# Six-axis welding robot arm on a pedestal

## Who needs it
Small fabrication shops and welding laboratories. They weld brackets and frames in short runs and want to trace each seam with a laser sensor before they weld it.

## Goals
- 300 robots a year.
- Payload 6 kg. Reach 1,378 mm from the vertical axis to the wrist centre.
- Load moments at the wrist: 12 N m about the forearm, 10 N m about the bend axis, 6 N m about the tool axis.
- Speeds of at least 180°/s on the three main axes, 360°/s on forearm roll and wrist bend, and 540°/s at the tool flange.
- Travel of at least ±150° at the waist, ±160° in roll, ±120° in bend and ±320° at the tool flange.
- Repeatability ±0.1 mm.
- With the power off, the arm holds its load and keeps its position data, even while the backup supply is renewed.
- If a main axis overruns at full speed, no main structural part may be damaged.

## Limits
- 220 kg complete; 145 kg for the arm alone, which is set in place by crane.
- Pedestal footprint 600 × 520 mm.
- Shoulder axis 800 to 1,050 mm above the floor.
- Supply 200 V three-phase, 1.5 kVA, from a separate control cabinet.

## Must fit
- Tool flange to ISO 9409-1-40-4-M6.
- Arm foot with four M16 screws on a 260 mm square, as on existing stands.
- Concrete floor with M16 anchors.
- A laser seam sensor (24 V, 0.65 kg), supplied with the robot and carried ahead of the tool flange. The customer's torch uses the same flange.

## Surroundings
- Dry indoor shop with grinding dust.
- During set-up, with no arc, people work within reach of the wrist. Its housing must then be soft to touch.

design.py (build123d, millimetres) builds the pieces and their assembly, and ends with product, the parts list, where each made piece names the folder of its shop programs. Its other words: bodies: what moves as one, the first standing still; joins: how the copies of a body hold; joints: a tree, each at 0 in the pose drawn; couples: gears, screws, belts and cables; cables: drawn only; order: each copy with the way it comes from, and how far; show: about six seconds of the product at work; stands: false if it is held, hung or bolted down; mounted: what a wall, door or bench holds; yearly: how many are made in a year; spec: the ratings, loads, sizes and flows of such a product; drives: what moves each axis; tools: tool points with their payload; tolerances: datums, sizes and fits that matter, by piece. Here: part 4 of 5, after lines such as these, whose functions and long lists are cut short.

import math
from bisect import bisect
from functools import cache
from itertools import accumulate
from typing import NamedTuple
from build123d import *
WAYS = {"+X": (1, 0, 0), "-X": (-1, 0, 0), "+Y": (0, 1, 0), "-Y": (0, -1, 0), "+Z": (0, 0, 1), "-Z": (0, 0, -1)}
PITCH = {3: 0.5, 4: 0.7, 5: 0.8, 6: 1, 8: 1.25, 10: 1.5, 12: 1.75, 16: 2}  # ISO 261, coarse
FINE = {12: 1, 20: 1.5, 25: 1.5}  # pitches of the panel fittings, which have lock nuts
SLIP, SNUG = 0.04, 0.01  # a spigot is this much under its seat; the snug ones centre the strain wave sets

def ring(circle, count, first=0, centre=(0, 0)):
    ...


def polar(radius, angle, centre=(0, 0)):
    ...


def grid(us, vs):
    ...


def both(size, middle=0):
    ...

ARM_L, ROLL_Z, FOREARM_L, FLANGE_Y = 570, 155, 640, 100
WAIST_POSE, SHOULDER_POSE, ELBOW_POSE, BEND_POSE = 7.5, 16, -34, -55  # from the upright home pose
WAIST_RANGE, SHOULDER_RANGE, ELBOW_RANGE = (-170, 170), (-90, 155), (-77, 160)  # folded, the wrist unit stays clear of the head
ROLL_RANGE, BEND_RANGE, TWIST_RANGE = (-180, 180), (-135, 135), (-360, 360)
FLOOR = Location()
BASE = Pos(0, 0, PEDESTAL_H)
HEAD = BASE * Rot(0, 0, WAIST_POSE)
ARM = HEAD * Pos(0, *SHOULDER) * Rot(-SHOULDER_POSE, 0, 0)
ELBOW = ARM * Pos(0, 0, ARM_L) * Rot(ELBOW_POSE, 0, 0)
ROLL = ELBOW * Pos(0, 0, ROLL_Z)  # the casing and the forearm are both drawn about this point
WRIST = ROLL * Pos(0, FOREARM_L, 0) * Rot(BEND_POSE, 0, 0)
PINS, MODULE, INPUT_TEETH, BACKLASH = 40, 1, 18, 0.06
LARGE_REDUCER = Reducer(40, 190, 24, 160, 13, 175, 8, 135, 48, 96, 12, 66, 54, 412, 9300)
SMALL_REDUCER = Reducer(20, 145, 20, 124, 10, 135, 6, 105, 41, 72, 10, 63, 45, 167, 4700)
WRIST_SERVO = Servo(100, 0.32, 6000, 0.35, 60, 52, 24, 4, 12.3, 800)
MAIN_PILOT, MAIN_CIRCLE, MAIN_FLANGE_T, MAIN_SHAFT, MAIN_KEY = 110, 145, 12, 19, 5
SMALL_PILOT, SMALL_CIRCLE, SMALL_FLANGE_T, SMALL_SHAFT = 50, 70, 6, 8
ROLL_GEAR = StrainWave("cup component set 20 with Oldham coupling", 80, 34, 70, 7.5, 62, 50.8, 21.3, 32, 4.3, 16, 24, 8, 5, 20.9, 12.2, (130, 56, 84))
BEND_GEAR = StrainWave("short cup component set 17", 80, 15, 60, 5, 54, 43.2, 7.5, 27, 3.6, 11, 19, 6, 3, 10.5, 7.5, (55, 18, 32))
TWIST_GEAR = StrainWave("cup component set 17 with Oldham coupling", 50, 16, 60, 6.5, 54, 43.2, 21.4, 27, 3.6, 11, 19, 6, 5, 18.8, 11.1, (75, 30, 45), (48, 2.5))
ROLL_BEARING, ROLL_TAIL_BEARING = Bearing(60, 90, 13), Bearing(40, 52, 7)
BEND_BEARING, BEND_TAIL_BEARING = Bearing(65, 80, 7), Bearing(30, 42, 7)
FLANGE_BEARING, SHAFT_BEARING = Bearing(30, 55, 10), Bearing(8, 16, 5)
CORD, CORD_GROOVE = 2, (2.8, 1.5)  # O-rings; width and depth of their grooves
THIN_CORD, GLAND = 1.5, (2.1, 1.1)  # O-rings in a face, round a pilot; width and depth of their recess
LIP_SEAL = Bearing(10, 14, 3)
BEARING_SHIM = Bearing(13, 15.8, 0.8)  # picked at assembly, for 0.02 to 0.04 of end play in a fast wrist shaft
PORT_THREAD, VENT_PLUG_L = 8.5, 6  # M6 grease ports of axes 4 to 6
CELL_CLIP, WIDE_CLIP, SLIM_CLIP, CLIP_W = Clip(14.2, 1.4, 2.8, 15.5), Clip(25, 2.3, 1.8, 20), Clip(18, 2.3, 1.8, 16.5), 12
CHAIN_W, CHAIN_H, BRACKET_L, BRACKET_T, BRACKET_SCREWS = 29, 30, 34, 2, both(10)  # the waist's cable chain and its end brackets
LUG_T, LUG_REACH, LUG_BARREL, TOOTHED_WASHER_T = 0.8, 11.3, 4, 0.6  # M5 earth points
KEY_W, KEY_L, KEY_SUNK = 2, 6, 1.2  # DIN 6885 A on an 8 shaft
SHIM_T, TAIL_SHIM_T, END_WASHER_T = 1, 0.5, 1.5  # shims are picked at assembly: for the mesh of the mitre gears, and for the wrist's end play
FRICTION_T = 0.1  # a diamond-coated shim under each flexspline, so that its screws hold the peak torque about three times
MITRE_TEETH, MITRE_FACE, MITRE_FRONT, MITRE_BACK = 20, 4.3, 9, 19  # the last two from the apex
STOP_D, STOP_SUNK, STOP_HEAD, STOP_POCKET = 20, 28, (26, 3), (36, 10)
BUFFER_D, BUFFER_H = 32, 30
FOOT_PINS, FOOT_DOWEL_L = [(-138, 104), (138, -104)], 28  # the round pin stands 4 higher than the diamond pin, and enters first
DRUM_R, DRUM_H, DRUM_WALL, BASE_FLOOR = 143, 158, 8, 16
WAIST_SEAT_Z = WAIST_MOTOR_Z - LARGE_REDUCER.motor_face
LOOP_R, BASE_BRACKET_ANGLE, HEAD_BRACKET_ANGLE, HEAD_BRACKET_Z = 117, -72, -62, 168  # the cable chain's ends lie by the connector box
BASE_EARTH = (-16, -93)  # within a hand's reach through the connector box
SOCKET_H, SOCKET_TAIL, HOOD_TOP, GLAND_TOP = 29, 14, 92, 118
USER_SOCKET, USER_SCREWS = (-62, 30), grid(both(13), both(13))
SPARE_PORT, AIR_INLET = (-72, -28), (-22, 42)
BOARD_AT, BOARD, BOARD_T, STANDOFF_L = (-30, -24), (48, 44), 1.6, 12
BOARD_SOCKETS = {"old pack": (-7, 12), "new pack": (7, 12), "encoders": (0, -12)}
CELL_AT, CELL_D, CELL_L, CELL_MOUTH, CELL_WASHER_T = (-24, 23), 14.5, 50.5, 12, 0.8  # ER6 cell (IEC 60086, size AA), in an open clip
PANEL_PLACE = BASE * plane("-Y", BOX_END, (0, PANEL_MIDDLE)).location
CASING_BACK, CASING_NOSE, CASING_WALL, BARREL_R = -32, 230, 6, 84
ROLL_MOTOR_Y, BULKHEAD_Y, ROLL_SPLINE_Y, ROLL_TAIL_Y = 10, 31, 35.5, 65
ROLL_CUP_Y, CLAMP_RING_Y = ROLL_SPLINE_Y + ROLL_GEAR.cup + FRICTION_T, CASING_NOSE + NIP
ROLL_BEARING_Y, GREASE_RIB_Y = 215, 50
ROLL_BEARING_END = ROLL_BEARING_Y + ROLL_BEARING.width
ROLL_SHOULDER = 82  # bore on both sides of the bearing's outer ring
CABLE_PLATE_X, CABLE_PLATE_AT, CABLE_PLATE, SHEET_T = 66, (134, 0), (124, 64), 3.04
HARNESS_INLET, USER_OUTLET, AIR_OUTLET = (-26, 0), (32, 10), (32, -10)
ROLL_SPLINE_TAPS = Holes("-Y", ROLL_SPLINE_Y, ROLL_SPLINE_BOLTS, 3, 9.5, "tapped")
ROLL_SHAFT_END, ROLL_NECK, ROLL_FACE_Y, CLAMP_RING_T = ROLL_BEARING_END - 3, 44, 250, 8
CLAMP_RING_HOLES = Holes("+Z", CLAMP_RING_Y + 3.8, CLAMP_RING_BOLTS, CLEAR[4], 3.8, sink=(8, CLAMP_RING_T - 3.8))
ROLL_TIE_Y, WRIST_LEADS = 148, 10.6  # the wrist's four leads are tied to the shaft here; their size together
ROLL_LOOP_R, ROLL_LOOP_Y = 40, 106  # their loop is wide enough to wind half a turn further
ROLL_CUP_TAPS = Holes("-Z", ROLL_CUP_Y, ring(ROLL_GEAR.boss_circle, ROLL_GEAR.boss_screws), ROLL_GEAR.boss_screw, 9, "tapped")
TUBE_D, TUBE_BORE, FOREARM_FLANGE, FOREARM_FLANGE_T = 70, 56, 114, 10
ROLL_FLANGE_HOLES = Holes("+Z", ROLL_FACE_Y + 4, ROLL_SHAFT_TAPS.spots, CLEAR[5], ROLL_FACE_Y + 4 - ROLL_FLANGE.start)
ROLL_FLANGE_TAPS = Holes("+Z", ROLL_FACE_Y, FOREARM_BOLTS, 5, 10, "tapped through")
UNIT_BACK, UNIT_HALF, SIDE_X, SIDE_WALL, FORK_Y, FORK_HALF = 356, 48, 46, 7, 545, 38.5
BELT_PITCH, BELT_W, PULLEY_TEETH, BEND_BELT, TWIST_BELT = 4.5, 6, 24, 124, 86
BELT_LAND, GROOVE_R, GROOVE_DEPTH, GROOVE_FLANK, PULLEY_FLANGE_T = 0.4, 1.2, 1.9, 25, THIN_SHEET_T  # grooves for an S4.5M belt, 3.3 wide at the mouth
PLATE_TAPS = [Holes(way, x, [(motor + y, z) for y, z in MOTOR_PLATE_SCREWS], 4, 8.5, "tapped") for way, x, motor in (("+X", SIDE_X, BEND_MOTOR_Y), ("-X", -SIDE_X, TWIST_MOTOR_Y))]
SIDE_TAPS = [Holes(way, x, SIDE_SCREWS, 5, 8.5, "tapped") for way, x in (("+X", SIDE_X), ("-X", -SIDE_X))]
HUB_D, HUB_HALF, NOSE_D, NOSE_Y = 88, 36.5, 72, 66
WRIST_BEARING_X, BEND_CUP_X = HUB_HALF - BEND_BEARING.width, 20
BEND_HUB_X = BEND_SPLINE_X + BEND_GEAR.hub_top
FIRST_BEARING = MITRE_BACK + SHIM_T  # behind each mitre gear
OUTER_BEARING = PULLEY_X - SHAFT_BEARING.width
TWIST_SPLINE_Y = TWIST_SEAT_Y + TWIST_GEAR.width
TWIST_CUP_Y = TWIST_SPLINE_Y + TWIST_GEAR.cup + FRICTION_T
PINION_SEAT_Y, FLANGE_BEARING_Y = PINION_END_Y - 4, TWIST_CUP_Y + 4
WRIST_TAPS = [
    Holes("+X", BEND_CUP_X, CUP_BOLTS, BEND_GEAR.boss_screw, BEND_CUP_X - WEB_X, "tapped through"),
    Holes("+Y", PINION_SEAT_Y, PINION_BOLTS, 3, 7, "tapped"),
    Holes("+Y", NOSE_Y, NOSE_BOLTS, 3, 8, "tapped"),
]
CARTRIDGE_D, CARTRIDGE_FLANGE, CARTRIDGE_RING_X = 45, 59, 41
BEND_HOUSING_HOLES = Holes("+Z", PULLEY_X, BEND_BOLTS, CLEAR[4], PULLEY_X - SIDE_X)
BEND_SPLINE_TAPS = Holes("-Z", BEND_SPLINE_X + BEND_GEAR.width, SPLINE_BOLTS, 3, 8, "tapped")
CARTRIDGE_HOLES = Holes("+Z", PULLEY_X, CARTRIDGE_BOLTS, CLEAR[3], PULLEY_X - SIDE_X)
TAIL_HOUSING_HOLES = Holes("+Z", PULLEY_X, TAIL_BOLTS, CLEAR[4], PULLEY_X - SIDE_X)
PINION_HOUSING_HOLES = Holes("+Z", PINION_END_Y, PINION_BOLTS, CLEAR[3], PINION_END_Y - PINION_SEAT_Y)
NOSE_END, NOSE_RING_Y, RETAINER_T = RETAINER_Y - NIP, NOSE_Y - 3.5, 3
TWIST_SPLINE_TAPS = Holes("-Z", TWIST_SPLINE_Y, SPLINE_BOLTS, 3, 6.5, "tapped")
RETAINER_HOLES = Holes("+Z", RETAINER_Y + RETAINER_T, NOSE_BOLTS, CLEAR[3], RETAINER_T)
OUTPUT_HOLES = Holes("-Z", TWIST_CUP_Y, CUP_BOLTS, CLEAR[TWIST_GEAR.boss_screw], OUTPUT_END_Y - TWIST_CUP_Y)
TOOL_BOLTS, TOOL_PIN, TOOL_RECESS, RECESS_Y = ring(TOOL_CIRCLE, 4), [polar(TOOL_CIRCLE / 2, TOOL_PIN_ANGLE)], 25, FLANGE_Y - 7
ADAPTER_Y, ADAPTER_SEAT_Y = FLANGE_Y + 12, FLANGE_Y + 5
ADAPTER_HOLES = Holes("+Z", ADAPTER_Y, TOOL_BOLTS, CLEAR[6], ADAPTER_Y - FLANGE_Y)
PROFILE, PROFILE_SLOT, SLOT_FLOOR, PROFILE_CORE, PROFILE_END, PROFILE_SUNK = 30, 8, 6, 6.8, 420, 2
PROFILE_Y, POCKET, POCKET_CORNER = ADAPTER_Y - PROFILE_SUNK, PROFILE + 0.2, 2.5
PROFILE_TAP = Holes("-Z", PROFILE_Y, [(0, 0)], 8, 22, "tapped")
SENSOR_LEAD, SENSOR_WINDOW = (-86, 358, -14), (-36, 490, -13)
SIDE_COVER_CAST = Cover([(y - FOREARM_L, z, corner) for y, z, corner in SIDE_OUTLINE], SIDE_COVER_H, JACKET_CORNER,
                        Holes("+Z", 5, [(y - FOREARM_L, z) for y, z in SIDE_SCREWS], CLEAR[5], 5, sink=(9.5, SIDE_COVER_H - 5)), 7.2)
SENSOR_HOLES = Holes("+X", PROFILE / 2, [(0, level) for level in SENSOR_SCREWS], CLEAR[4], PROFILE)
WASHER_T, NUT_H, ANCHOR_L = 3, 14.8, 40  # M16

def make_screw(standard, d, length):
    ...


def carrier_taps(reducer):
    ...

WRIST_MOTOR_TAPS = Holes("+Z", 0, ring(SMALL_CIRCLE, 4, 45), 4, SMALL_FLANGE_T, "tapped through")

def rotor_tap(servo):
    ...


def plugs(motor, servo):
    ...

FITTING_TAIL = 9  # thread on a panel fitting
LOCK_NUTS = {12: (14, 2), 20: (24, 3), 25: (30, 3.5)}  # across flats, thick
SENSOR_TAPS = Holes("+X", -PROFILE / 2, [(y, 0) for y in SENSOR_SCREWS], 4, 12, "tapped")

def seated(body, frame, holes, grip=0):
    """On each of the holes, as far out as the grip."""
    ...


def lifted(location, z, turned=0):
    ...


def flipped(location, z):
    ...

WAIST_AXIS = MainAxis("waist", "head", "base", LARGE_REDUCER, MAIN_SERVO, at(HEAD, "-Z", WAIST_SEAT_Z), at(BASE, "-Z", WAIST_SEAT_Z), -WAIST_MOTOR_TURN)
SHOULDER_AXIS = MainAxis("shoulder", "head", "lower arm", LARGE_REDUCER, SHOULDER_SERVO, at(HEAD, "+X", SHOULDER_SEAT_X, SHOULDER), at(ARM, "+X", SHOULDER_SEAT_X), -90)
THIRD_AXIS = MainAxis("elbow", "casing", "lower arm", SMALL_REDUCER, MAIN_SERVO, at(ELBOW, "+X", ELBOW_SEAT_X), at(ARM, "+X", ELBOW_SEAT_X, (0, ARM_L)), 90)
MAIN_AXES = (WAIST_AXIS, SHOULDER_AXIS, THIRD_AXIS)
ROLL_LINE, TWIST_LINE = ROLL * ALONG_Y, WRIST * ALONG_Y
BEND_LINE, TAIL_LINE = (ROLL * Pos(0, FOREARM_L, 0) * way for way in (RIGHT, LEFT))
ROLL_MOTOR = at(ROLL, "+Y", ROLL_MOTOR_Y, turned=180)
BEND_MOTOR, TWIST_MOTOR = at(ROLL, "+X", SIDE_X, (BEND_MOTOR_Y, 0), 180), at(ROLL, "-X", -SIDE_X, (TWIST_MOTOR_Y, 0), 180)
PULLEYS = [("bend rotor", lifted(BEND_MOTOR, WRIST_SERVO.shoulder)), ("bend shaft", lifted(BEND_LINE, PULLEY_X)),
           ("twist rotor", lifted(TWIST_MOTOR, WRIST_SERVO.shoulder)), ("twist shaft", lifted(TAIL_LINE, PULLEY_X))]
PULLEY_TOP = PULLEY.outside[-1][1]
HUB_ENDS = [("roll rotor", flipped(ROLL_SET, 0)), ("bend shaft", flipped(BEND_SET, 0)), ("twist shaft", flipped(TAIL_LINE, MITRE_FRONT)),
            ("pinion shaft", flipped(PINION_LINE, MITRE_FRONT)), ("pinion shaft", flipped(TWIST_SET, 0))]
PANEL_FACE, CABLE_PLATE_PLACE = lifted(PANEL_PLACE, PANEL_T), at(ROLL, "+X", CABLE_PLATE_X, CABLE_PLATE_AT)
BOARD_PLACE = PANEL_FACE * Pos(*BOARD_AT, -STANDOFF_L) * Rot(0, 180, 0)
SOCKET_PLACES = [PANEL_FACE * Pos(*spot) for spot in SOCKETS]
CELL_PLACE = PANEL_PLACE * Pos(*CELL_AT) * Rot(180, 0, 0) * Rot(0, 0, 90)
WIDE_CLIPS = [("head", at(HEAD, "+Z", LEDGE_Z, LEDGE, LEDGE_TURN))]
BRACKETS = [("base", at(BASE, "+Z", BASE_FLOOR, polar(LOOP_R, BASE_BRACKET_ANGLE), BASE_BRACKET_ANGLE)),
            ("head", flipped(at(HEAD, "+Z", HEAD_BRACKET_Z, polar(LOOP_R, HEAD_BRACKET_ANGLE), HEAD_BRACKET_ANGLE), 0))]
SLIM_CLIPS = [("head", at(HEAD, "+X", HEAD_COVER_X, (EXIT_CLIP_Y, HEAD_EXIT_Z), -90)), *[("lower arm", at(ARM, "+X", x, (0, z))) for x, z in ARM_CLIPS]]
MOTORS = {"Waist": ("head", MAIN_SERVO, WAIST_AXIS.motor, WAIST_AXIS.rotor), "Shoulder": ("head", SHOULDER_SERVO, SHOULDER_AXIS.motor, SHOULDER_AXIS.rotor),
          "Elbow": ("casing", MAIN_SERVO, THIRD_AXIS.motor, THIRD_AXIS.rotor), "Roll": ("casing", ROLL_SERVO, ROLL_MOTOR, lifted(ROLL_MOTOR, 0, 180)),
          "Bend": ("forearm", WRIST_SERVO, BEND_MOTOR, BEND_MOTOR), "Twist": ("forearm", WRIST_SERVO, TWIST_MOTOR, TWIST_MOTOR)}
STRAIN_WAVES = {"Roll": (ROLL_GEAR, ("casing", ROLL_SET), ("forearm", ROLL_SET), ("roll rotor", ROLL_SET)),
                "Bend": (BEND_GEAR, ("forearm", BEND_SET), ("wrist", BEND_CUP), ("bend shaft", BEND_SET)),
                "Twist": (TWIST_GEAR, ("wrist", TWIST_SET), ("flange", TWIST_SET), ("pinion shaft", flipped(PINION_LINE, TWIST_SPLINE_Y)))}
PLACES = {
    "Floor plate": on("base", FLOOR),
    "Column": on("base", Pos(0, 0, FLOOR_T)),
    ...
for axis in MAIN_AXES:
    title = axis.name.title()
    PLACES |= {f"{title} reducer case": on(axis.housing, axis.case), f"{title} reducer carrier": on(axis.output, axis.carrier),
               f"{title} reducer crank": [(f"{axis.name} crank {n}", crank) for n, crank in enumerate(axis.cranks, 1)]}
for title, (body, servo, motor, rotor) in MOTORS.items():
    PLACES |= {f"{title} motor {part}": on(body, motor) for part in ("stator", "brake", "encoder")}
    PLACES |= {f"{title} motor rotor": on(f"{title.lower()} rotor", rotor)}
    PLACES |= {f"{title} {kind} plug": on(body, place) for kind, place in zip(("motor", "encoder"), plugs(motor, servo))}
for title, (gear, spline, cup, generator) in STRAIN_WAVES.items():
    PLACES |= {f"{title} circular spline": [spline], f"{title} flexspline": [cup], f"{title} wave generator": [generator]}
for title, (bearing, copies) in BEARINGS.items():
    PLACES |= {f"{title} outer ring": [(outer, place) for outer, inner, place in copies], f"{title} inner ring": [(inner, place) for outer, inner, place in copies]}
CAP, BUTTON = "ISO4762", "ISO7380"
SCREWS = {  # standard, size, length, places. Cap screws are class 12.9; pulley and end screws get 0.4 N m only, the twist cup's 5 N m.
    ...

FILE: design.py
    "Roll spline screw": (CAP, 3, 16, seated("casing", ROLL, ROLL_SPLINE_TAPS, ROLL_GEAR.width)),
    "Roll cup screw, thread lock": (CAP, ROLL_GEAR.boss_screw, 12, seated("forearm", ROLL_LINE, ROLL_CUP_TAPS, FRICTION_T + ROLL_GEAR.boss_t)),
    "Clamp ring screw": (CAP, 4, 12, seated("casing", ROLL_LINE, CLAMP_RING_HOLES)),
    "Roll flange screw": (CAP, 5, 40, seated("forearm", ROLL_LINE, ROLL_FLANGE_HOLES)),
    "Forearm screw": (CAP, 5, 20, seated("forearm", ROLL_LINE, ROLL_FLANGE_TAPS, FOREARM_FLANGE_T)),
    "Bend housing screw": (CAP, 4, 10, seated("forearm", BEND_LINE, BEND_HOUSING_HOLES)),
    "Cartridge screw": (CAP, 3, 10, seated("forearm", BEND_LINE, CARTRIDGE_HOLES)),
    "Tail housing screw": (CAP, 4, 10, seated("forearm", TAIL_LINE, TAIL_HOUSING_HOLES)),
    "Wrist motor screw": (CAP, 4, 8, seated("forearm", BEND_MOTOR, WRIST_MOTOR_TAPS, SHEET_T) + seated("forearm", TWIST_MOTOR, WRIST_MOTOR_TAPS, SHEET_T)),
    "Motor plate screw, thread lock": (CAP, 4, 10, [place for holes in PLATE_TAPS for place in seated("forearm", ROLL, holes, SHEET_T)]),
    "Side cover screw": (CAP, 5, 12, [place for holes in SIDE_TAPS for place in seated("forearm", ROLL, holes, SIDE_COVER_CAST.screws.level)]),
    "Pulley screw, thread lock": (BUTTON, 3, 8, [(body, lifted(place, PULLEY_TOP + PULLEY_FLANGE_T)) for body, place in PULLEYS]),
    "End screw, thread lock": (BUTTON, 3, 8, [(body, lifted(place, END_WASHER_T)) for body, place in HUB_ENDS]),
    "Bend spline screw": (CAP, 3, 12, seated("forearm", BEND_LINE, BEND_SPLINE_TAPS, BEND_GEAR.width)),
    "Bend cup screw, thread lock": (CAP, BEND_GEAR.boss_screw, 10, seated("wrist", WRIST, WRIST_TAPS[0], FRICTION_T + BEND_GEAR.boss_t)),
    "Pinion housing screw": (CAP, 3, 10, seated("wrist", TWIST_LINE, PINION_HOUSING_HOLES)),
    "Twist spline screw": (CAP, 3, 12, seated("wrist", TWIST_LINE, TWIST_SPLINE_TAPS, TWIST_GEAR.width)),
    "Twist cup screw, thread lock": (CAP, TWIST_GEAR.boss_screw, 20, seated("flange", TWIST_LINE, OUTPUT_HOLES, FRICTION_T + TWIST_GEAR.boss_t)),
    "Twist housing screw": (CAP, 3, 30, seated("wrist", TWIST_LINE, RETAINER_HOLES)),
    "Tool adapter screw": (CAP, 6, 20, seated("flange", TWIST_LINE, ADAPTER_HOLES)),
    "Sensor bar screw, thread lock": (CAP, 8, 25, seated("flange", TWIST_LINE, PROFILE_TAP, PROFILE_Y - ADAPTER_SEAT_Y)),
    "Sensor screw, thread lock": (CAP, 4, 30, seated("flange", TWIST_LINE, SENSOR_HOLES, SLOT_FLOOR - PROFILE / 2)),
}
PLACES |= {name: screws[3] for name, screws in SCREWS.items()}


def places(name):
    return [location for body, location in PLACES[name]]


def screw(name):
    return make_screw(*SCREWS[name][:3])


# ---------------------------------------------------------------- the product's lists

LIGHT, GREY, BLACK, STEEL = "#cfd3da paint", "#8f97a3 paint", "#141416 paint", "bright steel"
IRON, CAST_ALU, ALU, MILD, SHEET, C45 = "ductile iron", "aluminium A356", "aluminium 6061-T6", "mild steel S235", "steel DC01", "steel C45"
MADE = {  # the foundry delivers A356 heat-treated to T6, and the connector plate's "brass" is yellow-passivated zinc; the foam is flame-retardant chloroprene
    "Floor plate": (MILD, GREY), "Column": (MILD, GREY), "Top plate": (MILD, GREY), "Base": ("cast iron", GREY),
    "Connector plate": (MILD, "brass"), "Battery board": ("FR4", "green plastic"),
    "Turning head": (IRON, LIGHT), "Head cover": (CAST_ALU, LIGHT), "Transport bar": (MILD, "#f7b900 paint"),
    "Input gear": ("case-hardening steel 16MnCr5", STEEL), "Lower arm": (IRON, LIGHT), "Arm cover": (SHEET, LIGHT),
    "Elbow casing": (CAST_ALU, LIGHT), "Rear cap": (CAST_ALU, LIGHT), "Roll cover": (SHEET, "#e6e0c8 paint"), "Cable plate": (SHEET, LIGHT),
    "Roll motor flange": (ALU, "aluminium"), "Roll shaft": (C45, "blackened steel"), "Clamp ring": (ALU, LIGHT), "Roll flange": ("aluminium 7075-T6", LIGHT),
    "Forearm": (CAST_ALU, LIGHT), "Side cover": (CAST_ALU, LIGHT), "Foam jacket": ("foam", "#f1eeee plastic"), "Fork cap": ("foam", "#f1eeee plastic"), "Motor plate": (SHEET, "zinc steel"),
    "Pulley": ("aluminium 7075-T6", "aluminium"), "Pulley flange": (SHEET, "zinc steel"), "Bend housing": ("aluminium 7075-T6", "aluminium"),
    "Tail housing": ("aluminium 7075-T6", "aluminium"), "Pinion housing": ("aluminium 7075-T6", "aluminium"),
    "Bend shaft": (C45, STEEL), "Twist shaft": (C45, STEEL), "Pinion shaft": (C45, STEEL), "Wrist body": (CAST_ALU, LIGHT),
    "Twist housing": (ALU, LIGHT), "Bearing retainer": (C45, "nickel"), "Output shaft": ("alloy steel 42CrMo4", STEEL), "Tool flange": (C45, "nickel"),
    "Tool adapter": (ALU, "aluminium"), "Sensor bar": ("aluminium 6063-T6", "aluminium"),
    "Stop pin": (C45, "blackened steel"), "Bend cartridge": ("aluminium 7075-T6", "aluminium"),
}


def bought(name, material, finish, grams, **more):
    return {"bought": name, "material": material, "finish": finish, "grams": round(grams, 1), **more}


def threads(holes):
    return [{"male": False, "d": holes.d, "pitch": PITCH[holes.d], "from": point(mouth), "to": point(lifted(mouth, -holes.depth))} for body, mouth in seated("", FLOOR, holes)]


def male(d, pitch, start, end):
    return [{"male": True, "d": d, "pitch": pitch, "from": [0, 0, start], "to": [0, 0, end]}]


def point(location, *offset):
    return [round(v, 3) for v in (location * Pos(*offset) if offset else location).position]


def heading(location, way=(0, 0, 1)):
    return [round(v, 6) for v in (location * Pos(*way)).position - location.position]


def o_ring(seat):
    return {"bought": f"ORING {seat - 2 * CORD_GROOVE[1]:g}x{CORD}"}


def lined_clip(clip):
    return bought(f"rubber-lined steel cable clamp {clip.d} x {CLIP_W} with a long leg, for M5", "zinc steel", "zinc steel", clip.d / 2)


def lock_nut(d):
    across, thick = LOCK_NUTS[d]
    return bought(f"thin panel nut M{d}x{FINE[d]}, hexagon {across}, {thick} thick, brass", "brass", "nickel", 0.0085 * thick * (0.866 * across ** 2 - math.pi * d ** 2 / 4),
                  threads=[male(d, FINE[d], 0, thick)[0] | {"male": False}])


def friction_shim(gear):
    return bought(f"diamond-coated friction shim {gear.boss} x {gear.bore} x {FRICTION_T}, {gear.boss_screws} holes for M{gear.boss_screw}", "steel", "grey steel", 0.3)


BLACK_SCREWS = ("Foot screw", "Transport bar screw", "Waist motor screw", "Waist case screw", "Waist carrier screw", "Shoulder case screw", "Shoulder carrier screw", "Input gear screw, thread lock")
POWER_PLUG = "heavy-duty connector size 10 B, coded, modular insert of 6 poles 40 A and 25 poles 10 A, 250 V, and PE, pins on the robot, bulkhead housing, hood and gland"
SIGNAL_PLUG = "heavy-duty connector size 10 B, coded, 42 poles 250 V 10 A and PE, sockets on the robot, bulkhead housing, hood and gland"
PIECES = {name: {"folder": name.lower().replace(" ", "_"), "material": material, "finish": finish} for name, (material, finish) in MADE.items()}
PIECES |= {name: {"bought": f"{standard} M{d}x{length}", "finish": "blackened steel" if name in BLACK_SCREWS else "zinc steel"} for name, (standard, d, length, _) in SCREWS.items()}
PIECES |= {
    "Anchor stud": bought("floor anchor M16, the part above the floor", "steel", "zinc steel", 60, threads=male(16, PITCH[16], ANCHOR_L, 0)),  # it is bonded 125 deep into the concrete
    "M16 washer": {"bought": "ISO7089 M16", "finish": "brass"}, "Anchor nut": {"bought": "ISO4032 M16", "finish": "blackened steel"},  # steel washers in yellow zinc
    "Diamond pin": bought("diamond locating pin 12 x 24, shank p6, hardened", "steel", STEEL, 17),
    "Foot dowel": {"bought": f"ISO2338 12x{FOOT_DOWEL_L}"}, "Forearm dowel": {"bought": "ISO2338 5x10"}, "Tool dowel": {"bought": "ISO2338 6x14"},
    "Standoff": {"bought": f"STANDOFF M3x{STANDOFF_L}"},
    "Power socket": bought(POWER_PLUG, "aluminium", "aluminium", 190), "Power hood": bought(POWER_PLUG, "aluminium", "#b4b8bc paint", 230),
    "Panel socket": bought(SIGNAL_PLUG, "aluminium", "aluminium", 190), "Plug hood": bought(SIGNAL_PLUG, "aluminium", "#b4b8bc paint", 230),
    "Power gland": bought(POWER_PLUG, "pa6", "#2a62b8 plastic", 20), "Signal gland": bought(SIGNAL_PLUG, "brass", "copper", 50),
    "User socket": bought("circular flange socket size 18, 10 poles, 24 V 5 A, with cap", "aluminium", BLACK, 40),
    "Blanking plug": bought("blanking plug M20 x 1.5, black", "pa6", "black plastic", 9, threads=male(20, FINE[20], 0, -FITTING_TAIL)),
    "Air fitting": bought("push-in bulkhead fitting M12 x 1, 4 mm tube, 10 bar", "brass", "brass", 22, threads=male(12, FINE[12], 0, -FITTING_TAIL)),
    "User outlet": bought("circular connector M12 A, 8 pins, panel, 30 V, 2 A, with its plug", "brass", "nickel", 28, threads=male(12, FINE[12], 0, -FITTING_TAIL)),
    "Battery": bought("encoder backup battery 3.6 V 2 Ah, primary, with lead and plug", "steel", "#50308c plastic", 17),
    "Battery clip": bought(f"open nylon snap clip for a {CELL_D} cell, {CLIP_W} wide, black", "pa6", "black plastic", 1.4, flexible=True), "Battery clip washer": {"bought": "ISO7089 M4"},
    "Wide harness clip": lined_clip(WIDE_CLIP), "Slim harness clip": lined_clip(SLIM_CLIP),
    "Chain bracket": bought(f"end bracket of a circular cable chain {CHAIN_W} x {CHAIN_H}, bend radius 60, with strain relief", "pa6", "black plastic", 7),
    "Cable tie": bought("cable tie 4.8 x 200, nylon, 220 N", "pa6", "natural white nylon", 1.5, flexible=True),
    "Earth lug": bought("crimp ring terminal M5, bare, 1.5-2.5 mm2", "copper", "tin", 0.8),
    "Toothed washer": bought(f"serrated lock washer DIN 6798 A 5.3 x 10 x {TOOTHED_WASHER_T}", "spring steel", "zinc steel", 0.3),  # drawn without its teeth
    "Plug nut": lock_nut(20), "Fitting nut": lock_nut(12), "Gland nut": lock_nut(25),
    "Roll friction shim": friction_shim(ROLL_GEAR), "Wrist friction shim": friction_shim(BEND_GEAR), "Twist friction shim": friction_shim(TWIST_GEAR),
    "Stop buffer": bought(f"polyurethane spring sleeve {BUFFER_D} x {STOP_D} x {BUFFER_H}, 90 Shore A", "rubber", "grey rubber", 18),
    "Grease nipple": bought("cone-head grease nipple M6 x 1, long", "zinc steel", "zinc steel", 5.5, threads=male(6, PITCH[6], 0, -5.5)),
    "Short grease nipple": bought("cone-head grease nipple M6 x 1, taper thread", "zinc steel", "zinc steel", 3, threads=male(6, PITCH[6], 0, -5.5)),
    "Vent plug, thread sealant": {"bought": f"ISO4026 M6x{VENT_PLUG_L}", "finish": "zinc steel"},
    "Lip seal": bought("rotary shaft seal {} x {} x {}, single lip without spring, NBR".format(*LIP_SEAL), "rubber NBR", "black rubber", 0.5),
    "Bearing shim": bought(f"shim ring {BEARING_SHIM.bore} x {BEARING_SHIM.od} x {BEARING_SHIM.width}, steel", "steel", STEEL, 0.4),
    "Cartridge O-ring": o_ring(CARTRIDGE_D), "Nose O-ring": o_ring(TWIST_GEAR.od),
    "Roll motor O-ring": {"bought": f"ORING {SMALL_PILOT}x{THIN_CORD}"}, "Roll spline O-ring": {"bought": f"ORING {ROLL_GEAR.od}x{THIN_CORD}"},
    "Motor O-ring": o_ring(MAIN_PILOT), "Large reducer O-ring": o_ring(LARGE_REDUCER.pilot), "Small reducer O-ring": o_ring(SMALL_REDUCER.pilot),
    "Harness gland": bought("split cable gland M25 x 1.5 for cables with plugs, clamps 13 to 17", "pa6", "black plastic", 22, threads=male(25, FINE[25], 0, -FITTING_TAIL)),
    "Circlip": bought("shaft circlip DIN 471 40 x 1.75, groove 37.5 x 1.85", "spring steel", "blackened spring steel", 6, flexible=True),
    "Key": bought(f"parallel key DIN6885 A 2 x 2 x {KEY_L}, steel C45", "steel C45", STEEL, 0.2),
    "Shim": bought("shim ring 8 x 10.5 x 1, steel", "steel", STEEL, 0.3),
    "Tail shim": bought(f"shim ring 30 x 33.5 x {TAIL_SHIM_T}, steel", "steel", STEEL, 0.7),
    "End washer": bought(f"hardened washer 3.2 x 10 x {END_WASHER_T}", "steel C45", "blackened steel", 0.8),
    "Mitre gear": bought(f"mitre gear, module {MODULE}, {MITRE_TEETH} teeth, bore 8 with keyway, case-hardened", "case-hardened steel", "blackened steel", 13),
    "Tape": bought("flame-retardant glass-cloth tape, 48 wide", "FR4", "#d8c9a0 plastic", 6, flexible=True),  # woven glass
    "Seam sensor": bought("laser seam tracking sensor, 24 V 8 W", "aluminium", "#2a2628 paint", 650, threads=threads(SENSOR_TAPS)),
}
for title, teeth in (("Bend", BEND_BELT), ("Twist", TWIST_BELT)):
    PIECES[f"{title} belt"] = bought(f"timing belt S4.5M, {BELT_PITCH} mm, {BELT_W} wide, endless, {teeth * BELT_PITCH:g} long, {teeth} teeth", "rubber", "black rubber", teeth / 14, flexible=True)
for axis in MAIN_AXES:
    unit, title = axis.reducer, axis.name.title()
    name = f"cycloidal reducer size {unit.size} with main bearings, {unit.ratio} to 1, {unit.rated} N m"
    PIECES |= {f"{title} reducer case": bought(name, "alloy steel", LIGHT, 0.38 * unit.grams),
               f"{title} reducer carrier": bought(name, "alloy steel", "grey steel", 0.58 * unit.grams, threads=threads(carrier_taps(unit))),
               f"{title} reducer crank": bought(name, "case-hardened steel", STEEL, 0.02 * unit.grams)}
for title, (body, servo, motor, rotor) in MOTORS.items():
    name = f"AC servo motor 200 V {servo.watts} W {servo.torque} N m, 3000 rpm rated, {servo.top_rpm} at most, with 24 V brake {servo.brake} N m, absolute encoder and keyed plugs"
    PIECES |= {f"{title} motor stator": bought(name, "steel", BLACK, 0.58 * servo.grams, **({"threads": threads(WRIST_MOTOR_TAPS)} if servo == WRIST_SERVO else {})),
               f"{title} motor rotor": bought(name, "steel", STEEL, 0.22 * servo.grams, threads=threads(rotor_tap(servo))),
               f"{title} motor brake": bought(name, "steel", "grey steel", 0.13 * servo.grams),
               f"{title} motor encoder": bought(name, "aluminium", BLACK, 0.06 * servo.grams),
               **{f"{title} {kind} plug": bought(name, "pa6", "black plastic", 0.005 * servo.grams) for kind in ("motor", "encoder")}}
for title, (gear, *_) in STRAIN_WAVES.items():
    name = f"strain wave reducer, {gear.kind}, {gear.ratio} to 1, {gear.rated} N m"  # ordered with the hub bored 8 and keyed, and the twist spline with a pilot
    PIECES |= {f"{title} {part}": bought(name, material, STEEL, grams)
               for part, material, grams in zip(("circular spline", "flexspline", "wave generator"), ("cast iron", "alloy steel", "bearing steel"), gear.grams)}
for title, name, grams in (("Roll bearing", "crossed roller bearing 60 x 90 x 13, split outer ring, sealed, 24.3 kN", 300), ("Roll tail bearing", "thin section bearing 40 x 52 x 7, radial, sealed, 3.4 kN", 32),
                           ("Bend bearing", "thin section bearing 65 x 80 x 7, radial, sealed, 6.5 kN", 70), ("Bend tail bearing", "thin section bearing 30 x 42 x 7, radial, sealed, 2.9 kN", 25),
                           ("Flange bearing", "crossed roller bearing 30 x 55 x 10, split outer ring, sealed, 8.36 kN", 120), ("Shaft bearing", "BEARING 688", 4)):
    PIECES |= {f"{title} {side} ring": bought(name, "bearing steel", "ground steel", share * grams) for side, share in (("outer", 0.57), ("inner", 0.43))}

BODIES = {"base": []}
for name, copies in PLACES.items():
    for n, (body, location) in enumerate(copies, 1):
        BODIES.setdefault(body, []).append(f"{name}-{n}")

def hinge(name, parent, moves, location, travel=None, pose=0):
    joint = {"name": name, "type": "hinge", "on": parent, "moves": moves, "at": point(location), "axis": heading(location)}
    return joint | {"range": [end - pose for end in travel]} if travel else joint


JOINTS = [
    hinge("waist", "base", "head", lifted(BASE, WAIST_SEAT_Z), WAIST_RANGE, WAIST_POSE),
    hinge("shoulder", "head", "lower arm", flipped(SHOULDER_AXIS.case, 0), SHOULDER_RANGE, SHOULDER_POSE),
    hinge("elbow", "lower arm", "casing", THIRD_AXIS.case, ELBOW_RANGE, ELBOW_POSE),
    hinge("roll", "casing", "forearm", lifted(ROLL_LINE, ROLL_BEARING_Y), ROLL_RANGE),
    hinge("bend", "forearm", "wrist", BEND_LINE, BEND_RANGE, BEND_POSE),
    hinge("twist", "wrist", "flange", lifted(TWIST_LINE, FLANGE_BEARING_Y), TWIST_RANGE),
    hinge("roll rotor", "casing", "roll rotor", ROLL_MOTOR),
    hinge("bend shaft", "forearm", "bend shaft", lifted(BEND_LINE, OUTER_BEARING)),
    hinge("bend rotor", "forearm", "bend rotor", BEND_MOTOR),
    hinge("pinion shaft", "wrist", "pinion shaft", lifted(TWIST_LINE, FIRST_BEARING)),
    hinge("twist shaft", "wrist", "twist shaft", lifted(TAIL_LINE, OUTER_BEARING)),  # its bearings are in the forearm's tail housing; on the bend axis, its turn is counted from the wrist
    hinge("twist rotor", "forearm", "twist rotor", TWIST_MOTOR),
]
COUPLES = [
    {"follows": "roll rotor", "drive": "roll", "ratio": -ROLL_GEAR.ratio, "between": ["Roll wave generator-1", "Roll flexspline-1"], "unit": True},
    {"follows": "bend shaft", "drive": "bend", "ratio": -BEND_GEAR.ratio, "between": ["Bend wave generator-1", "Bend flexspline-1"], "unit": True},
    {"follows": "bend rotor", "drive": "bend shaft", "between": ["Pulley-1", "Pulley-2"], "belt": "Bend belt-1"},
    {"follows": "pinion shaft", "drive": "twist", "ratio": -TWIST_GEAR.ratio, "between": ["Twist wave generator-1", "Twist flexspline-1"], "unit": True},
    {"follows": "twist shaft", "drive": "pinion shaft", "ratio": -1, "between": ["Mitre gear-1", "Mitre gear-2"]},
    {"follows": "twist rotor", "drive": "twist shaft", "between": ["Pulley-3", "Pulley-4"], "belt": "Twist belt-1"},
]
for n, (axis, sense) in enumerate(zip(MAIN_AXES, (1, -1, -1)), 1):  # sense: the carrier's turn in its case, about the motor's shaft
    title = axis.name.title()
    JOINTS += [hinge(f"{axis.name} crank {k}", axis.output, f"{axis.name} crank {k}", crank) for k, crank in enumerate(axis.cranks, 1)]
    JOINTS += [hinge(f"{axis.name} rotor", axis.housing, f"{axis.name} rotor", axis.rotor)]
    # The cranks roll the discs on the case's pins; each is paired with the part of its reducer that the joint moves
    COUPLES += [{"follows": f"{axis.name} crank {k}", "drive": axis.name, "ratio": -sense * PINS, "between": [f"{title} reducer crank-{k}", f"{title} reducer {'carrier' if axis is SHOULDER_AXIS else 'case'}-1"], "unit": True} for k in (1, 2)]
    COUPLES += [{"follows": f"{axis.name} rotor", "drive": f"{axis.name} crank 1", "ratio": -axis.reducer.ratio / PINS, "between": [f"Input gear-{n}", f"{title} reducer crank-1"]}]

DRIVES = [{"joint": joint, "by": [f"{joint.title()} motor stator-1", f"{joint.title()} motor rotor-1"], "rated": rated, "peak": peak, "speed": speed, "brake": True}
          for joint, rated, peak, speed in (("waist", 400, 1000, 220), ("shoulder", 410, 1020, 200), ("elbow", 165, 410, 220), ("roll", 34, 74, 410), ("bend", 15, 29, 410), ("twist", 10, 31, 610))]
DRIVES[-1]["with"] = "bend"

# ---------------------------------------------------------------- tolerances
# The bearings of axes 4 and 5 run in line, the strain wave sets run true, the crossed roller bearings are always clamped, and any tool's pin and spigot go in together.


def toleranced(datums, *features):
    return {"general": "ISO 2768-mK", "datums": datums, "features": list(features)}


def fit(spot, size, position=0.02):
    return {"at": spot, "size": size, "position": position}


def step_at(spot):
    return {"at": spot, "place": 0.02}


TOLERANCES = {
    "Elbow casing": toleranced([[58, CASING_NOSE, 0], [ROLL_TAIL_BEARING.od / 2, ROLL_TAIL_Y + 3, 0]], fit([ROLL_BEARING.od / 2, CASING_NOSE - 6, 0], "H7", 0.04),
                               step_at([ROLL_SHOULDER / 2 + 2, ROLL_BEARING_Y, 0])),
    "Clamp ring": toleranced([[58, 0, CLAMP_RING_Y], [(ROLL_BEARING.od - SLIP) / 2, 0, CLAMP_RING_Y - 1]], step_at([ROLL_SHOULDER / 2 + 2, 0, ROLL_BEARING_END])),
    "Wrist body": toleranced([[HUB_HALF, -42, 0], [HUB_HALF - 3, -BEND_BEARING.od / 2, 0]], fit([3 - HUB_HALF, -BEND_TAIL_BEARING.od / 2, 0], "H7", 0.03),
                             fit([BEND_CUP_X + 0.7, BEND_GEAR.boss / 2, 0], "H6"), fit([0, TWIST_SPLINE_Y, TWIST_GEAR.od / 2], "H6", 0.04), fit([0, PINION_SEAT_Y - 6, 12], "H6", 0.04)),
    "Bend housing": toleranced([[38, 0, SIDE_X], [BEND_BEARING.bore / 2, 0, HUB_HALF - 3]], fit([BEND_GEAR.od / 2, 0, WRIST_BEARING_X + 1.5], "H6"), fit([CARTRIDGE_D / 2, 0, CARTRIDGE_RING_X], "H6")),
    "Bend cartridge": toleranced([[*polar(26, 45), SIDE_X], [(CARTRIDGE_D - SNUG) / 2, 0, SIDE_X - 2]], fit([SHAFT_BEARING.od / 2, 0, BEND_HUB_X + 2], "H6")),
    "Pinion housing": toleranced([[18, 0, PINION_SEAT_Y], [(24 - SNUG) / 2, 0, PINION_SEAT_Y - 6]], fit([SHAFT_BEARING.od / 2, 0, FIRST_BEARING + 2], "H6")),
    "Twist housing": toleranced([[33, 0, NOSE_END], [FLANGE_BEARING.od / 2, 0, NOSE_END - 4]], fit([TWIST_GEAR.pilot[0] / 2, 0, TWIST_SPLINE_Y + 1.5], "H6", 0.03), step_at([26, 0, FLANGE_BEARING_Y])),
    "Output shaft": toleranced([[17, 0, FLANGE_BEARING_Y], [FLANGE_BEARING.bore / 2, 0, FLANGE_BEARING_Y + 1.5]], fit([(TWIST_GEAR.bore - SNUG) / 2, 0, TWIST_CUP_Y - 1.5], "h6")),
    "Tool flange": toleranced([[*polar(22, 20), FLANGE_Y], [TOOL_RECESS / 2, 0, FLANGE_Y - 2]], fit([*TOOL_PIN[0], FLANGE_Y - 3], "H7")),
}

# ---------------------------------------------------------------- cables
# Rails, all but the battery's from the control cabinet, which also holds the fuses, the amplifiers, the contactors and the two-channel stop circuit:
#   200 V three-phase from six amplifiers, by the left plug: shoulder 10.4 A and waist 8.7 A (each limited to 19 A) on its 40 A contacts and 1.5 mm2;
#     on its 10 A contacts the elbow 3.7 A at its rated joint torque (limited to 9.3 A), on 1.5 mm2, and roll 2 A (6 A), bend and twist 1 A (3 A), on 0.5 mm2.
#   Earth, from the left plug: a wire each to the base and the lower arm, and a core in each power lead, which earths the motor and its link.
#   24 V, 2.5 A, for the six brakes, by the left plug and a pair in each power lead. A stop opens both contactors and drops this rail.
#   5 V, 1 A, and a data pair for each of the six encoders, by the right plug and its own screened lead.
#   3.6 V, 0.1 mA, from the battery through a diode and 220 ohms on the battery board to the right socket, and on in the encoder leads.
#   24 V, 0.4 A, and data for the seam sensor, from the user socket to the outlet on the casing and on by the sensor's own lead.
# A 4 mm air tube runs with them from the base to the casing.
# The leads are thin-wall ETFE wires in one black sleeve, which is gripped on both sides of axes 1 to 4 and isn't drawn
# At the waist they lie side by side in a circular cable chain, 570 long, which runs between the drum and the reducer. Its bend has a radius of 61,
#   7.6 diameters of the heavy leads, and travels from -52 to 118 degrees. Only its end brackets are drawn
FRAMES = {"base": BASE, "head": HEAD, "lower arm": ARM, "casing": ROLL, "forearm": ROLL, "wrist": WRIST, "flange": WRIST}
HEAVY_LEAD, LIGHT_LEAD, EARTH_WIRE, SUPPLY_CABLE = 8, 4, 2.2, 20
LOOP_Z, LOOP_BEND, LOOP_TURN = (BASE_FLOOR + HEAD_BRACKET_Z) / 2, (HEAD_BRACKET_Z - BASE_FLOOR - CHAIN_H) / 2, 37


def via(body, *points, frame=None):
    return [(body, ((frame or FRAMES[body]) * Pos(*p)).position) for p in points]


def in_the_chain(out, up):
    """A lead's way from bracket to bracket: so far out from the chain's middle, and so far inside its bend."""
    r, bend = LOOP_R + out, LOOP_BEND - up
    low, high = (via(body, *[(out, y, CHAIN_H / 2 + up) for y in (-BRACKET_L / 2, 0, BRACKET_L / 2)], frame=place) for body, place in BRACKETS)
    lower, upper = ([(*polar(r, angle), z) for angle in (-35, -11, 13)] for z in both(bend, LOOP_Z))
    loop = [(*polar(r, LOOP_TURN + math.degrees(reach / LOOP_R)), LOOP_Z + z) for reach, z in (polar(bend, angle) for angle in range(-90, 91, 30))]
    return low + via("base", *lower, *loop, *upper[::-1]) + high


def bundled(route):
    """For each point of the harness, two directions across it that don't twist."""
    across, out = Vector(0, 0, 1), []
    for k, (body, spot) in enumerate(route):
        along = ((route[min(k + 1, len(route) - 1)][1] - spot).normalized() + (spot - route[max(k - 1, 0)][1]).normalized() if 0 < k < len(route) - 1
                 else route[k + 1][1] - spot if k == 0 else spot - route[k - 1][1]).normalized()
        across = (across - along * across.dot(along)).normalized()
        out.append((body, spot, across, along.cross(across)))
    return out


def through_clip(body, place, clip, way=1):
    return via(body, *[(0, way * y, clip.height) for y in (-10, 0, 10)], frame=place)


TO_THE_CHAIN = bundled(via("base", (-6, -180, 54), (-26, -152, 42), (-15, -125, 34)))
UP_THE_HEAD = via("head", (8, -120, 170), (1, -121, 198), (10, -117, 224), (30, -102, 240)) + through_clip(*WIDE_CLIPS[0], WIDE_CLIP)
TO_THE_ARM = via("head", (82, -55, 252), (101, -42, 270), (117, -24, 292)) + through_clip(*SLIM_CLIPS[0], SLIM_CLIP) + \
    via("head", (125, 40, 308), (142, 72, 324), (170, 108, 362), (188, 138, 410)) + via("lower arm", (184, 0, 10), (167, 0, 54)) + through_clip(*SLIM_CLIPS[1], SLIM_CLIP)
UP_THE_ARM = via("lower arm", (155, 0, 150), (154, 0, 250), (154, 0, 340)) + through_clip(*SLIM_CLIPS[2], SLIM_CLIP) + \
    via("lower arm", (163, -10, 436), (176, -32, 468), (168, -42, 505), (148, -28, 548)) + via("casing", (138, 30, -120), (138, 72, -68), (134, 98, -26), (120, 106, -6)) + \
    via("casing", *[(*HARNESS_INLET, z) for z in (36, 24, 8, -8)], frame=CABLE_PLATE_PLACE)
HARNESS = bundled(UP_THE_HEAD + TO_THE_ARM + UP_THE_ARM)
# Places across the harness: up to the wide clip on the head, where all leads run, and from there on
HEAVY_SLOTS, LIGHT_SLOTS, UPPER_SLOTS = (iter(ring(circle, count)) for circle, count in ((9.4, 3), (20.6, 11), (HEAVY_LEAD + LIGHT_LEAD + 0.2, 9)))
# And in the chain: the heavy leads on its neutral line, a row of light ones on each side
HEAVY_LANES, LIGHT_LANES = iter(grid((-8.2, 0, 8.2), [0])), iter(grid([4.1 * (k - 2.5) for k in range(6)], both(6.2)))


def along(points, slot):
    return [(body, spot + a * slot[0] + b * slot[1]) for body, spot, a, b in points]


def through_the_waist(slot, lane):
    return along(TO_THE_CHAIN, slot) + in_the_chain(*lane) + along(HARNESS[:len(UP_THE_HEAD)], slot)


def lead(d, start, end, whole=True, finish="black rubber"):
    lower = through_the_waist(next(HEAVY_SLOTS), next(HEAVY_LANES)) if d == HEAVY_LEAD else through_the_waist(next(LIGHT_SLOTS), next(LIGHT_LANES))
    upper = along(HARNESS[len(UP_THE_HEAD):], (0, 0) if d == HEAVY_LEAD else next(UPPER_SLOTS)) if whole else []
    return cable(d, start + lower + upper + end, finish)


def to_lug(n):
    body, place = PLACES["Earth lug"][n]
    return via(body, (LUG_REACH + 8, 0, LUG_BARREL), (LUG_REACH, 0, LUG_BARREL / 2), frame=place)


def cable(d, route, finish="black rubber"):
    return {"d": d, "finish": finish, "through": [[body, [round(v, 2) for v in spot]] for body, spot in route]}


def from_socket(socket, n):
    x, z = grid(both(8), (-18, 0, 18))[n]
    return via("base", (x, z, -SOCKET_TAIL), (x, z, -SOCKET_TAIL - 14), frame=SOCKET_PLACES[socket])


def to_plug(title, n):
    body, servo, motor, rotor = MOTORS[title]
    return via(body, *([(0, 0, 40), (0, 0, 20)] if servo.frame > 100 else [(4, 0, 0), (0, 0, 0)]), frame=plugs(motor, servo)[n])


def through_the_roll(k):
    """A wrist motor's lead winds loosely round the roll shaft, passes under the tie, enters the shaft's window and runs down its bore."""
    (u, v), tied = grid(both(2.1), both(2.1))[k], -(ROLL_NECK + WRIST_LEADS) / 2
    turns = [(*polar(ROLL_LOOP_R - u, angle), ROLL_LOOP_Y + v + angle / 22) for angle in range(45, 500, 45)]
    return via("casing", *[(x, y, z) for x, z, y in turns]) + via("forearm", (tied - 2 + u, ROLL_TIE_Y - 16 + v, 8 + v), *[(tied + u, y, v) for y in both(5, ROLL_TIE_Y)],
                                                                  (-23 + u, 168, v), (-11 + u, 182, v), (u, 200, v), (u, 250, v), (u, 320, v))


BRANCHES = {  # from the harness to each motor's power plug and encoder plug
    "Waist": [via("head", (75, -52, 246), (72, -26, 256)), via("head", (69, -57, 250), (62, -46, 260))],
    "Shoulder": [via("head", (79, -50, 241), (84, 0, 250), (58, 62, 280), (4, 88 + dy, 318), (-34, 128 + 2 * dy, 356), (-62, 150 + 2 * dy, 378)) for dy in (-6, 6)],
    "Elbow": [via("casing", (38, 104 + dy, -14), (18, 96 + dy, -40), (-14, 80 + dy, -52), (-40, 62 + dy, -68), (-62, 38 + dy, -83)) for dy in (5, -6)],
    "Roll": [via("casing", (42, 104, 16 + dz), (22, 96, 40 + dz), (-20, 76, 48 + dz), (-42, 54, 42 + dz), (-45, 30, 40 + dz), (-44, 2, 26 + dz), (-41, -24, 2 * dz + 4), (-43, -52, 2 * dz)) for dz in (3, -3)],
    "Bend": [through_the_roll(k) + via("forearm", (-10, 356, z)) for k, z in ((1, 6), (0, -6))],
    "Twist": [through_the_roll(k) + via("forearm", (14, 356, 24 * side), (18, 386, 35 * side), (18, 436, 35 * side), (18, 454, 24 * side)) for k, side in ((2, -1), (3, 1))],
}
CABLES = []
for n, (title, (body, servo, motor, rotor)) in enumerate(MOTORS.items()):
    for socket, d in enumerate((HEAVY_LEAD if servo.frame > 100 else LIGHT_LEAD, LIGHT_LEAD)):
        CABLES.append(lead(d, from_socket(socket, n), BRANCHES[title][socket] + to_plug(title, socket), body != "head"))
for start, tail, end, finish in ((USER_SOCKET, 14, USER_OUTLET, "black rubber"), (AIR_INLET, FITTING_TAIL, AIR_OUTLET, "black plastic")):
    CABLES.append(lead(LIGHT_LEAD, via("base", (*start, -tail), (*start, -tail - 16), (-14, -6, -48), frame=PANEL_FACE),
                       via("casing", (-14, end[1], -19), (18, end[1], -20), (*end, -14), (*end, SHEET_T - FITTING_TAIL), frame=CABLE_PLATE_PLACE), finish=finish))
FROM_EARTH = [via("base", (0, z, -SOCKET_TAIL), (0, z, -SOCKET_TAIL - 14), frame=SOCKET_PLACES[0]) for z in both(26)]
CABLES += [
    cable(EARTH_WIRE, FROM_EARTH[0] + via("base", (4, -176, 32), (BASE_EARTH[0] + 4, -136, 24)) + to_lug(0), "green plastic"),
    cable(EARTH_WIRE, FROM_EARTH[1] + through_the_waist(polar(7.2, 60), next(LIGHT_LANES)) + along(HARNESS[len(UP_THE_HEAD):-len(UP_THE_ARM)], polar(7.7, 20))
          + via("lower arm", (159, 10, 124), (159, 19, 128), (158, 25, 117), (155, 24, 101)) + to_lug(1), "green plastic"),
    cable(2, via("base", (CELL_AT[0] + CELL_L / 2, CELL_AT[1], -9), (CELL_AT[0] + CELL_L / 2 + 2, CELL_AT[1] - 8, -22), (-16, -4, -26), frame=PANEL_PLACE)
          + via("base", (*BOARD_SOCKETS["old pack"], 14), (*BOARD_SOCKETS["old pack"], BOARD_T), frame=BOARD_PLACE), "red plastic"),
    cable(2, via("base", (*BOARD_SOCKETS["encoders"], BOARD_T), (*BOARD_SOCKETS["encoders"], 16), frame=BOARD_PLACE)
          + via("base", (-60, -36, -36), (-14, -30, -30), (0, -26, -20), (0, -26, -SOCKET_TAIL), frame=SOCKET_PLACES[1]), "red plastic"),
    cable(5, via("casing", (*USER_OUTLET, SHEET_T + 30), (*USER_OUTLET, 50), frame=CABLE_PLATE_PLACE) + via("casing", (118, 200, 30), (80, 270, 62))
          + via("forearm", (42, 380, 62), (30, 520, 62), (26, 620, 74)) + via("flange", (18, 80, 66), (14, 170, 26), (24, 260, 22), (58, 340, 0), (80, 330, -24), (58, 286, -34), (18, 218, -36), (-26, 214, -32),
                                                                       (-52, 264, -26), (-76, 322, -16), (SENSOR_LEAD[0], 346, SENSOR_LEAD[2]), SENSOR_LEAD)),
    cable(SUPPLY_CABLE, via("base", (0, 0, GLAND_TOP), (0, -2, GLAND_TOP + 24), frame=SOCKET_PLACES[0]) + via("base", (21, -445, 32), (22, -510, -26), (22, -586, -105), (22, -660, -197), (22, -760, -380), (22, -900, -468), (22, -1000, -470))),
    cable(SUPPLY_CABLE, via("base", (0, 0, GLAND_TOP), (0, 0, GLAND_TOP + 30), frame=SOCKET_PLACES[1]) + via("base", (68, -471, 47), (68, -546, -25), (68, -601, -109), (68, -651, -216), (68, -730, -390), (68, -870, -468), (68, -1000, -470))),
]

# ---------------------------------------------------------------- order of assembly


def copies(name, *numbers):
    return [f"{name}-{n}" for n in numbers or range(1, len(PLACES[name]) + 1)]


def put(what, frame=None, way="+Z", travel=None):
    """A step. Without a frame, the way is in the first copy's own coordinates."""
    what = copies(what) if isinstance(what, str) and what[0] != "@" else [what] if isinstance(what, str) else what
    if frame is None:
        name, n = what[0].rsplit("-", 1)
        frame = PLACES[name][int(n) - 1][1]
        travel = travel or (SCREWS[name][2] + 25 if name in SCREWS else None)
    return {"put": what, "from": heading(frame, WAYS[way]), "travel": travel or 80}


def put_aside(name, numbers, rise, centre):
    """Each copy comes in from the side, toward the centre of its ring, and then down its own axis."""
    steps = []
    for n in numbers:
        place = PLACES[name][n - 1][1]
        off = (place.inverse() * centre).position
        steps.append({"put": [f"{name}-{n}"], "path": [heading(place, (0, 0, rise)), heading(place, Vector(-off.X, -off.Y).normalized() * 90)]})
    return steps


def first(*what):
    return {"put": [copy for item in what for copy in ([item] if isinstance(item, str) else item)]}


def group(name, *steps):
    return {"group": name, "steps": [step for item in steps for step in (item if isinstance(item, list) else [item])]}


def motor_unit(title):
    return [f"{title} motor {part}-1" for part in ("stator", "rotor", "brake", "encoder", "plug")] + [f"{title} encoder plug-1"]


def rings(title, n=1):
    return [f"{title} outer ring-{n}", f"{title} inner ring-{n}"]


def main_reducer(axis, seal, travel=120):
    title = axis.name.title()
    unit = [copy for part in ("case", "carrier", "crank") for copy in copies(f"{title} reducer {part}")]
    return [group(f"{axis.name} reducer", first(unit), put([seal], way="-Z", travel=40)), put(f"@{axis.name} reducer", axis.case, "+Z", travel), put(f"{title} case screw")]


def main_motor(axis, n, path=None, screws=None):
    title = axis.name.title()
    built = group(f"{axis.name} motor", first(motor_unit(title)), put([f"Motor O-ring-{n}"]), put([f"Input gear-{n}"]), put([f"Input gear screw, thread lock-{n}"]))
    fitted = {"put": [f"@{axis.name} motor"], "path": path} if path else put(f"@{axis.name} motor", axis.motor, "-Z", 200)
    return [put([f"Grease nipple-{n}"], travel=400), put([f"Grease plug, thread sealant-{n}"], travel=400), built, fitted, *(screws or [put(f"{title} motor screw", travel=400)])]


def shaft_in_housing(housing, shaft, line, n):
    """The nth shaft with its two bearings; the first two have a lip seal."""
    inner, outer = 2 * n - 1, 2 * n
    seal = [put([f"Lip seal-{n}"], line, "+Z", 40)] if n < 3 else []
    return [first(f"{housing}-1"), *seal, put(rings("Shaft bearing", inner), line, "-Z", 40), put([f"{shaft}-1"], line, "+Z", 70),
            put([f"Bearing shim-{n}"], line, "+Z", 40), put(rings("Shaft bearing", outer), line, "+Z", 40)]


def stops(*numbers):
    return [put(copies(name, *numbers)) for name in ("Stop buffer", "Stop pin", "Buffer screw")]


def chain_end(n):
    return [put([f"Chain bracket-{n}"], travel=170), put(copies("Chain bracket screw, thread lock", 2 * n - 1, 2 * n), travel=170)]


def hub_end(n):
    return [put([f"End washer-{n}"], travel=40), put([f"End screw, thread lock-{n}"])]


def earth_point(n):
    return [put([f"{name}-{n}"], travel=170) for name in ("Toothed washer", "Earth lug", "Earth screw")]


def belt_drive(title, n):
    pulleys = (2 * n - 1, 2 * n)
    return [group(f"{title.lower()} motor", first(motor_unit(title)), put([f"Motor plate-{n}"]), put(copies("Wrist motor screw", *range(4 * n - 3, 4 * n + 1)))),
            put(f"@{title.lower()} motor", MOTORS[title][2], "+Z", 120), put(copies("Motor plate screw, thread lock", *range(4 * n - 3, 4 * n + 1))),
            put(copies("Pulley", *pulleys), travel=30), put(f"{title} belt", travel=30), put(copies("Pulley flange", *pulleys), travel=30), put(copies("Pulley screw, thread lock", *pulleys))]


def connector(*parts):  # the hood belongs to the cabinet's cable, and is latched on last of all; here it comes with its socket
    return put([f"{part}-1" for part in parts])


WAIST_MOTOR_WAY = [heading(HEAD, move) for move in ((0, 0, 30), (-4, -6.5, 0), (0, 0, 58), (4, -54, 6), (0, 0, 330))]
WAIST_MOTOR_SCREWS = [{"put": ["Waist motor screw-1"], "path": [heading(HEAD, move) for move in ((0, 0, 153), (0, -60, 0), (0, 0, 250))]},  # under the rear stop's boss
                      put(copies("Waist motor screw", 2, 3, 4), travel=400)]
ORDER = group(
    "robot",
    first("Floor plate-1"), put("Column"), put("Top plate"), put("Anchor stud"), put(copies("M16 washer", 1, 2, 3, 4)), put("Anchor nut"), put("Foot dowel"), put("Diamond pin"),
    group("foot", first("Turning head-1"), chain_end(2), main_reducer(WAIST_AXIS, "Large reducer O-ring-1"), group("base", first("Base-1"), chain_end(1), earth_point(1), stops(1)),
          # The harness comes lying in its chain, which is laid in the open drum and snapped into both brackets as the base goes on
          put("@base", BASE, "-Z", 150), put("Waist carrier screw", travel=110)),
    put("@foot", BASE), put_aside("M16 washer", range(5, 9), 8, BASE), put("Foot screw"),
    main_motor(WAIST_AXIS, 1, WAIST_MOTOR_WAY, WAIST_MOTOR_SCREWS),
    main_reducer(SHOULDER_AXIS, "Large reducer O-ring-2"), stops(2, 3),
    put("Lower arm", ARM, "+X"), put("Shoulder carrier screw"), main_motor(SHOULDER_AXIS, 2),
    group("casing", first("Elbow casing-1"), main_reducer(THIRD_AXIS, "Small reducer O-ring-1"), stops(4, 5), put(["Short grease nipple-1"]), put(["Vent plug, thread sealant-1"]),
          group("roll shaft", first("Roll shaft-1"), put(rings("Roll tail bearing"), way="-Z", travel=40), put("Circlip", way="-Z", travel=40)),
          put("@roll shaft", ROLL, "+Y", 220), put(rings("Roll bearing")), put("Clamp ring"), put("Clamp ring screw"), put("Roll flange"), put("Roll flange screw"), put("Forearm dowel"),
          put("Roll friction shim", travel=120), put("Roll flexspline", travel=120), put("Roll cup screw, thread lock", travel=120), put("Roll circular spline", travel=120), put("Roll spline screw", travel=120),
          put("Roll spline O-ring", way="-Z", travel=100), put("Roll motor flange", way="-Z", travel=100), put("Motor flange screw", travel=100),
          group("roll motor", first(motor_unit("Roll")), put("Roll motor O-ring"), put("Roll wave generator", way="-Z"), hub_end(1)), put("@roll motor", ROLL, "-Y", 120), put("Roll motor screw", travel=110)),
    put("@casing", ELBOW, "-X", 200), put("Elbow carrier screw"), main_motor(THIRD_AXIS, 3),
    put("Forearm", ROLL, "+Y"), put(copies("Forearm screw", 1, 2, 5, 6), travel=450), put(copies("Forearm screw", 3, 4, 7, 8), travel=80),
    group("wrist", first("Wrist body-1"),
          group("pinion", shaft_in_housing("Pinion housing", "Pinion shaft", TWIST_LINE, 3), put(["Shim-2"], way="-Z", travel=30), put(["Shim-3"], travel=30), put(copies("Key", 5, 6), travel=60),
                put(["Mitre gear-2"], way="-Z", travel=30), hub_end(4)),
          put("@pinion", WRIST, "+Y"), put("Pinion housing screw", travel=60), put("Twist wave generator", way="-Z"), hub_end(5),
          # On every strain wave set the cup and the spline mesh first, in sight; the generator enters last, while it is turned slowly
          group("output", first("Twist housing-1"), put(rings("Flange bearing")),
                group("tool flange", first("Tool flange-1"), put("Tool dowel")), put("@tool flange", TWIST_LINE), put("Output shaft", way="-Z"),  # the dowel is pressed into the bare flange
                put("Twist friction shim"), put("Twist flexspline"), put("Twist cup screw, thread lock", travel=60),
                put("Nose O-ring", way="-Z"), put("Twist circular spline"), put("Twist spline screw"), put(["Vent plug, thread sealant-3"])),
          put("@output", WRIST, "+Y"), put("Bearing retainer"), put("Twist housing screw"), put(copies("Short grease nipple", 2, 3)), put(["Vent plug, thread sealant-2"]),
          put("Wrist friction shim"), put("Bend flexspline"), put("Bend cup screw, thread lock"), put(rings("Bend bearing")), put(rings("Bend tail bearing"))),
    put("@wrist", ROLL, "+Y", 150),
    group("bend spline", first("Bend housing-1"), put("Bend circular spline", way="-Z", travel=30), put("Bend spline screw")), put("@bend spline", ROLL, "+X"), put("Bend housing screw"),
    group("bend input", shaft_in_housing("Bend cartridge", "Bend shaft", BEND_LINE, 1), put("Cartridge O-ring", way="-Z", travel=40), put(copies("Key", 1, 2), travel=60),
          put("Bend wave generator", way="-Z", travel=30), hub_end(2)),
    put("@bend input", ROLL, "+X"), put("Cartridge screw"),
    group("twist input", shaft_in_housing("Tail housing", "Twist shaft", TAIL_LINE, 2), put("Tail shim", way="-Z", travel=40), put(["Shim-1"], way="-Z", travel=30), put(copies("Key", 3, 4), travel=60),
          put(["Mitre gear-1"], way="-Z", travel=30), hub_end(3)),
    put("@twist input", ROLL, "-X"), put("Tail housing screw"),
    belt_drive("Bend", 1), belt_drive("Twist", 2),  # each belt is tightened by sliding its motor plate
    # The harness is led up the arm and plugged in here, and the open clips are bent round it; cables have no step of their own
    put("Wide harness clip", travel=300), put(["Harness clip screw, thread lock-1"], travel=300),
    put(copies("Slim harness clip", 1)), put(copies("Slim harness clip", 2, 3)), put(copies("Harness clip screw, thread lock", 2, 3, 4), travel=50), *earth_point(2), {"put": ["Cable tie-1"], "in_place": "tied"},
    *[step for n in (1, 2) for step in (put([f"Side cover-{n}"]), put(copies("Side cover screw", *range(6 * n - 5, 6 * n + 1))))],  # on liquid gasket
    put("Arm cover"), put("Arm cover screw"), put("Head cover"), put("Head cover screw", travel=70),
    put("Rear cap"), put("Rear cap screw", travel=80), put("Roll cover"), put("Roll cover screw"),
    group("cable plate", first("Cable plate-1"), put("Harness gland"), put("Gland nut"), put("User outlet"), put(["Fitting nut-2"]), put(["Air fitting-2"]), put(["Fitting nut-3"])),
    put("@cable plate", ROLL, "+X"), put("Cable plate screw, thread lock"),
    group("connector plate", first("Connector plate-1"), put("Blanking plug"), put("Plug nut"), put(["Air fitting-1"]), put(["Fitting nut-1"]),
          put("Standoff", way="-Z"), put("Battery board"), put("Board screw"), put("Battery clip"), put("Battery clip washer"), put("Battery clip screw, thread lock"),
          put("Battery", CELL_PLACE, travel=40), connector("Power socket", "Power hood", "Power gland"), connector("Panel socket", "Plug hood", "Signal gland"),
          put("Panel socket screw", travel=130), put("User socket"), put("User socket screw")),
    put("@connector plate", BASE, "-Y"), put("Connector plate screw"),
    # All six gears are greased through their nipples, with the outlet plugs out, and each axis is set to its zero
    put("Transport bar", travel=60), put("Transport bar screw"),
    group("tool", first("Tool adapter-1"), put("Sensor bar"), put("Sensor bar screw, thread lock")), put("@tool", WRIST, "+Y", 40), put("Tool adapter screw"),
    put("Seam sensor", way="-X"), put("Sensor screw, thread lock"),
    put(["Fork cap-1"]), put(["Fork cap-2"]),
    {"put": ["Foam jacket-1"], "in_place": "wound"}, {"put": ["Tape-1"], "in_place": "wound"},
)["steps"]
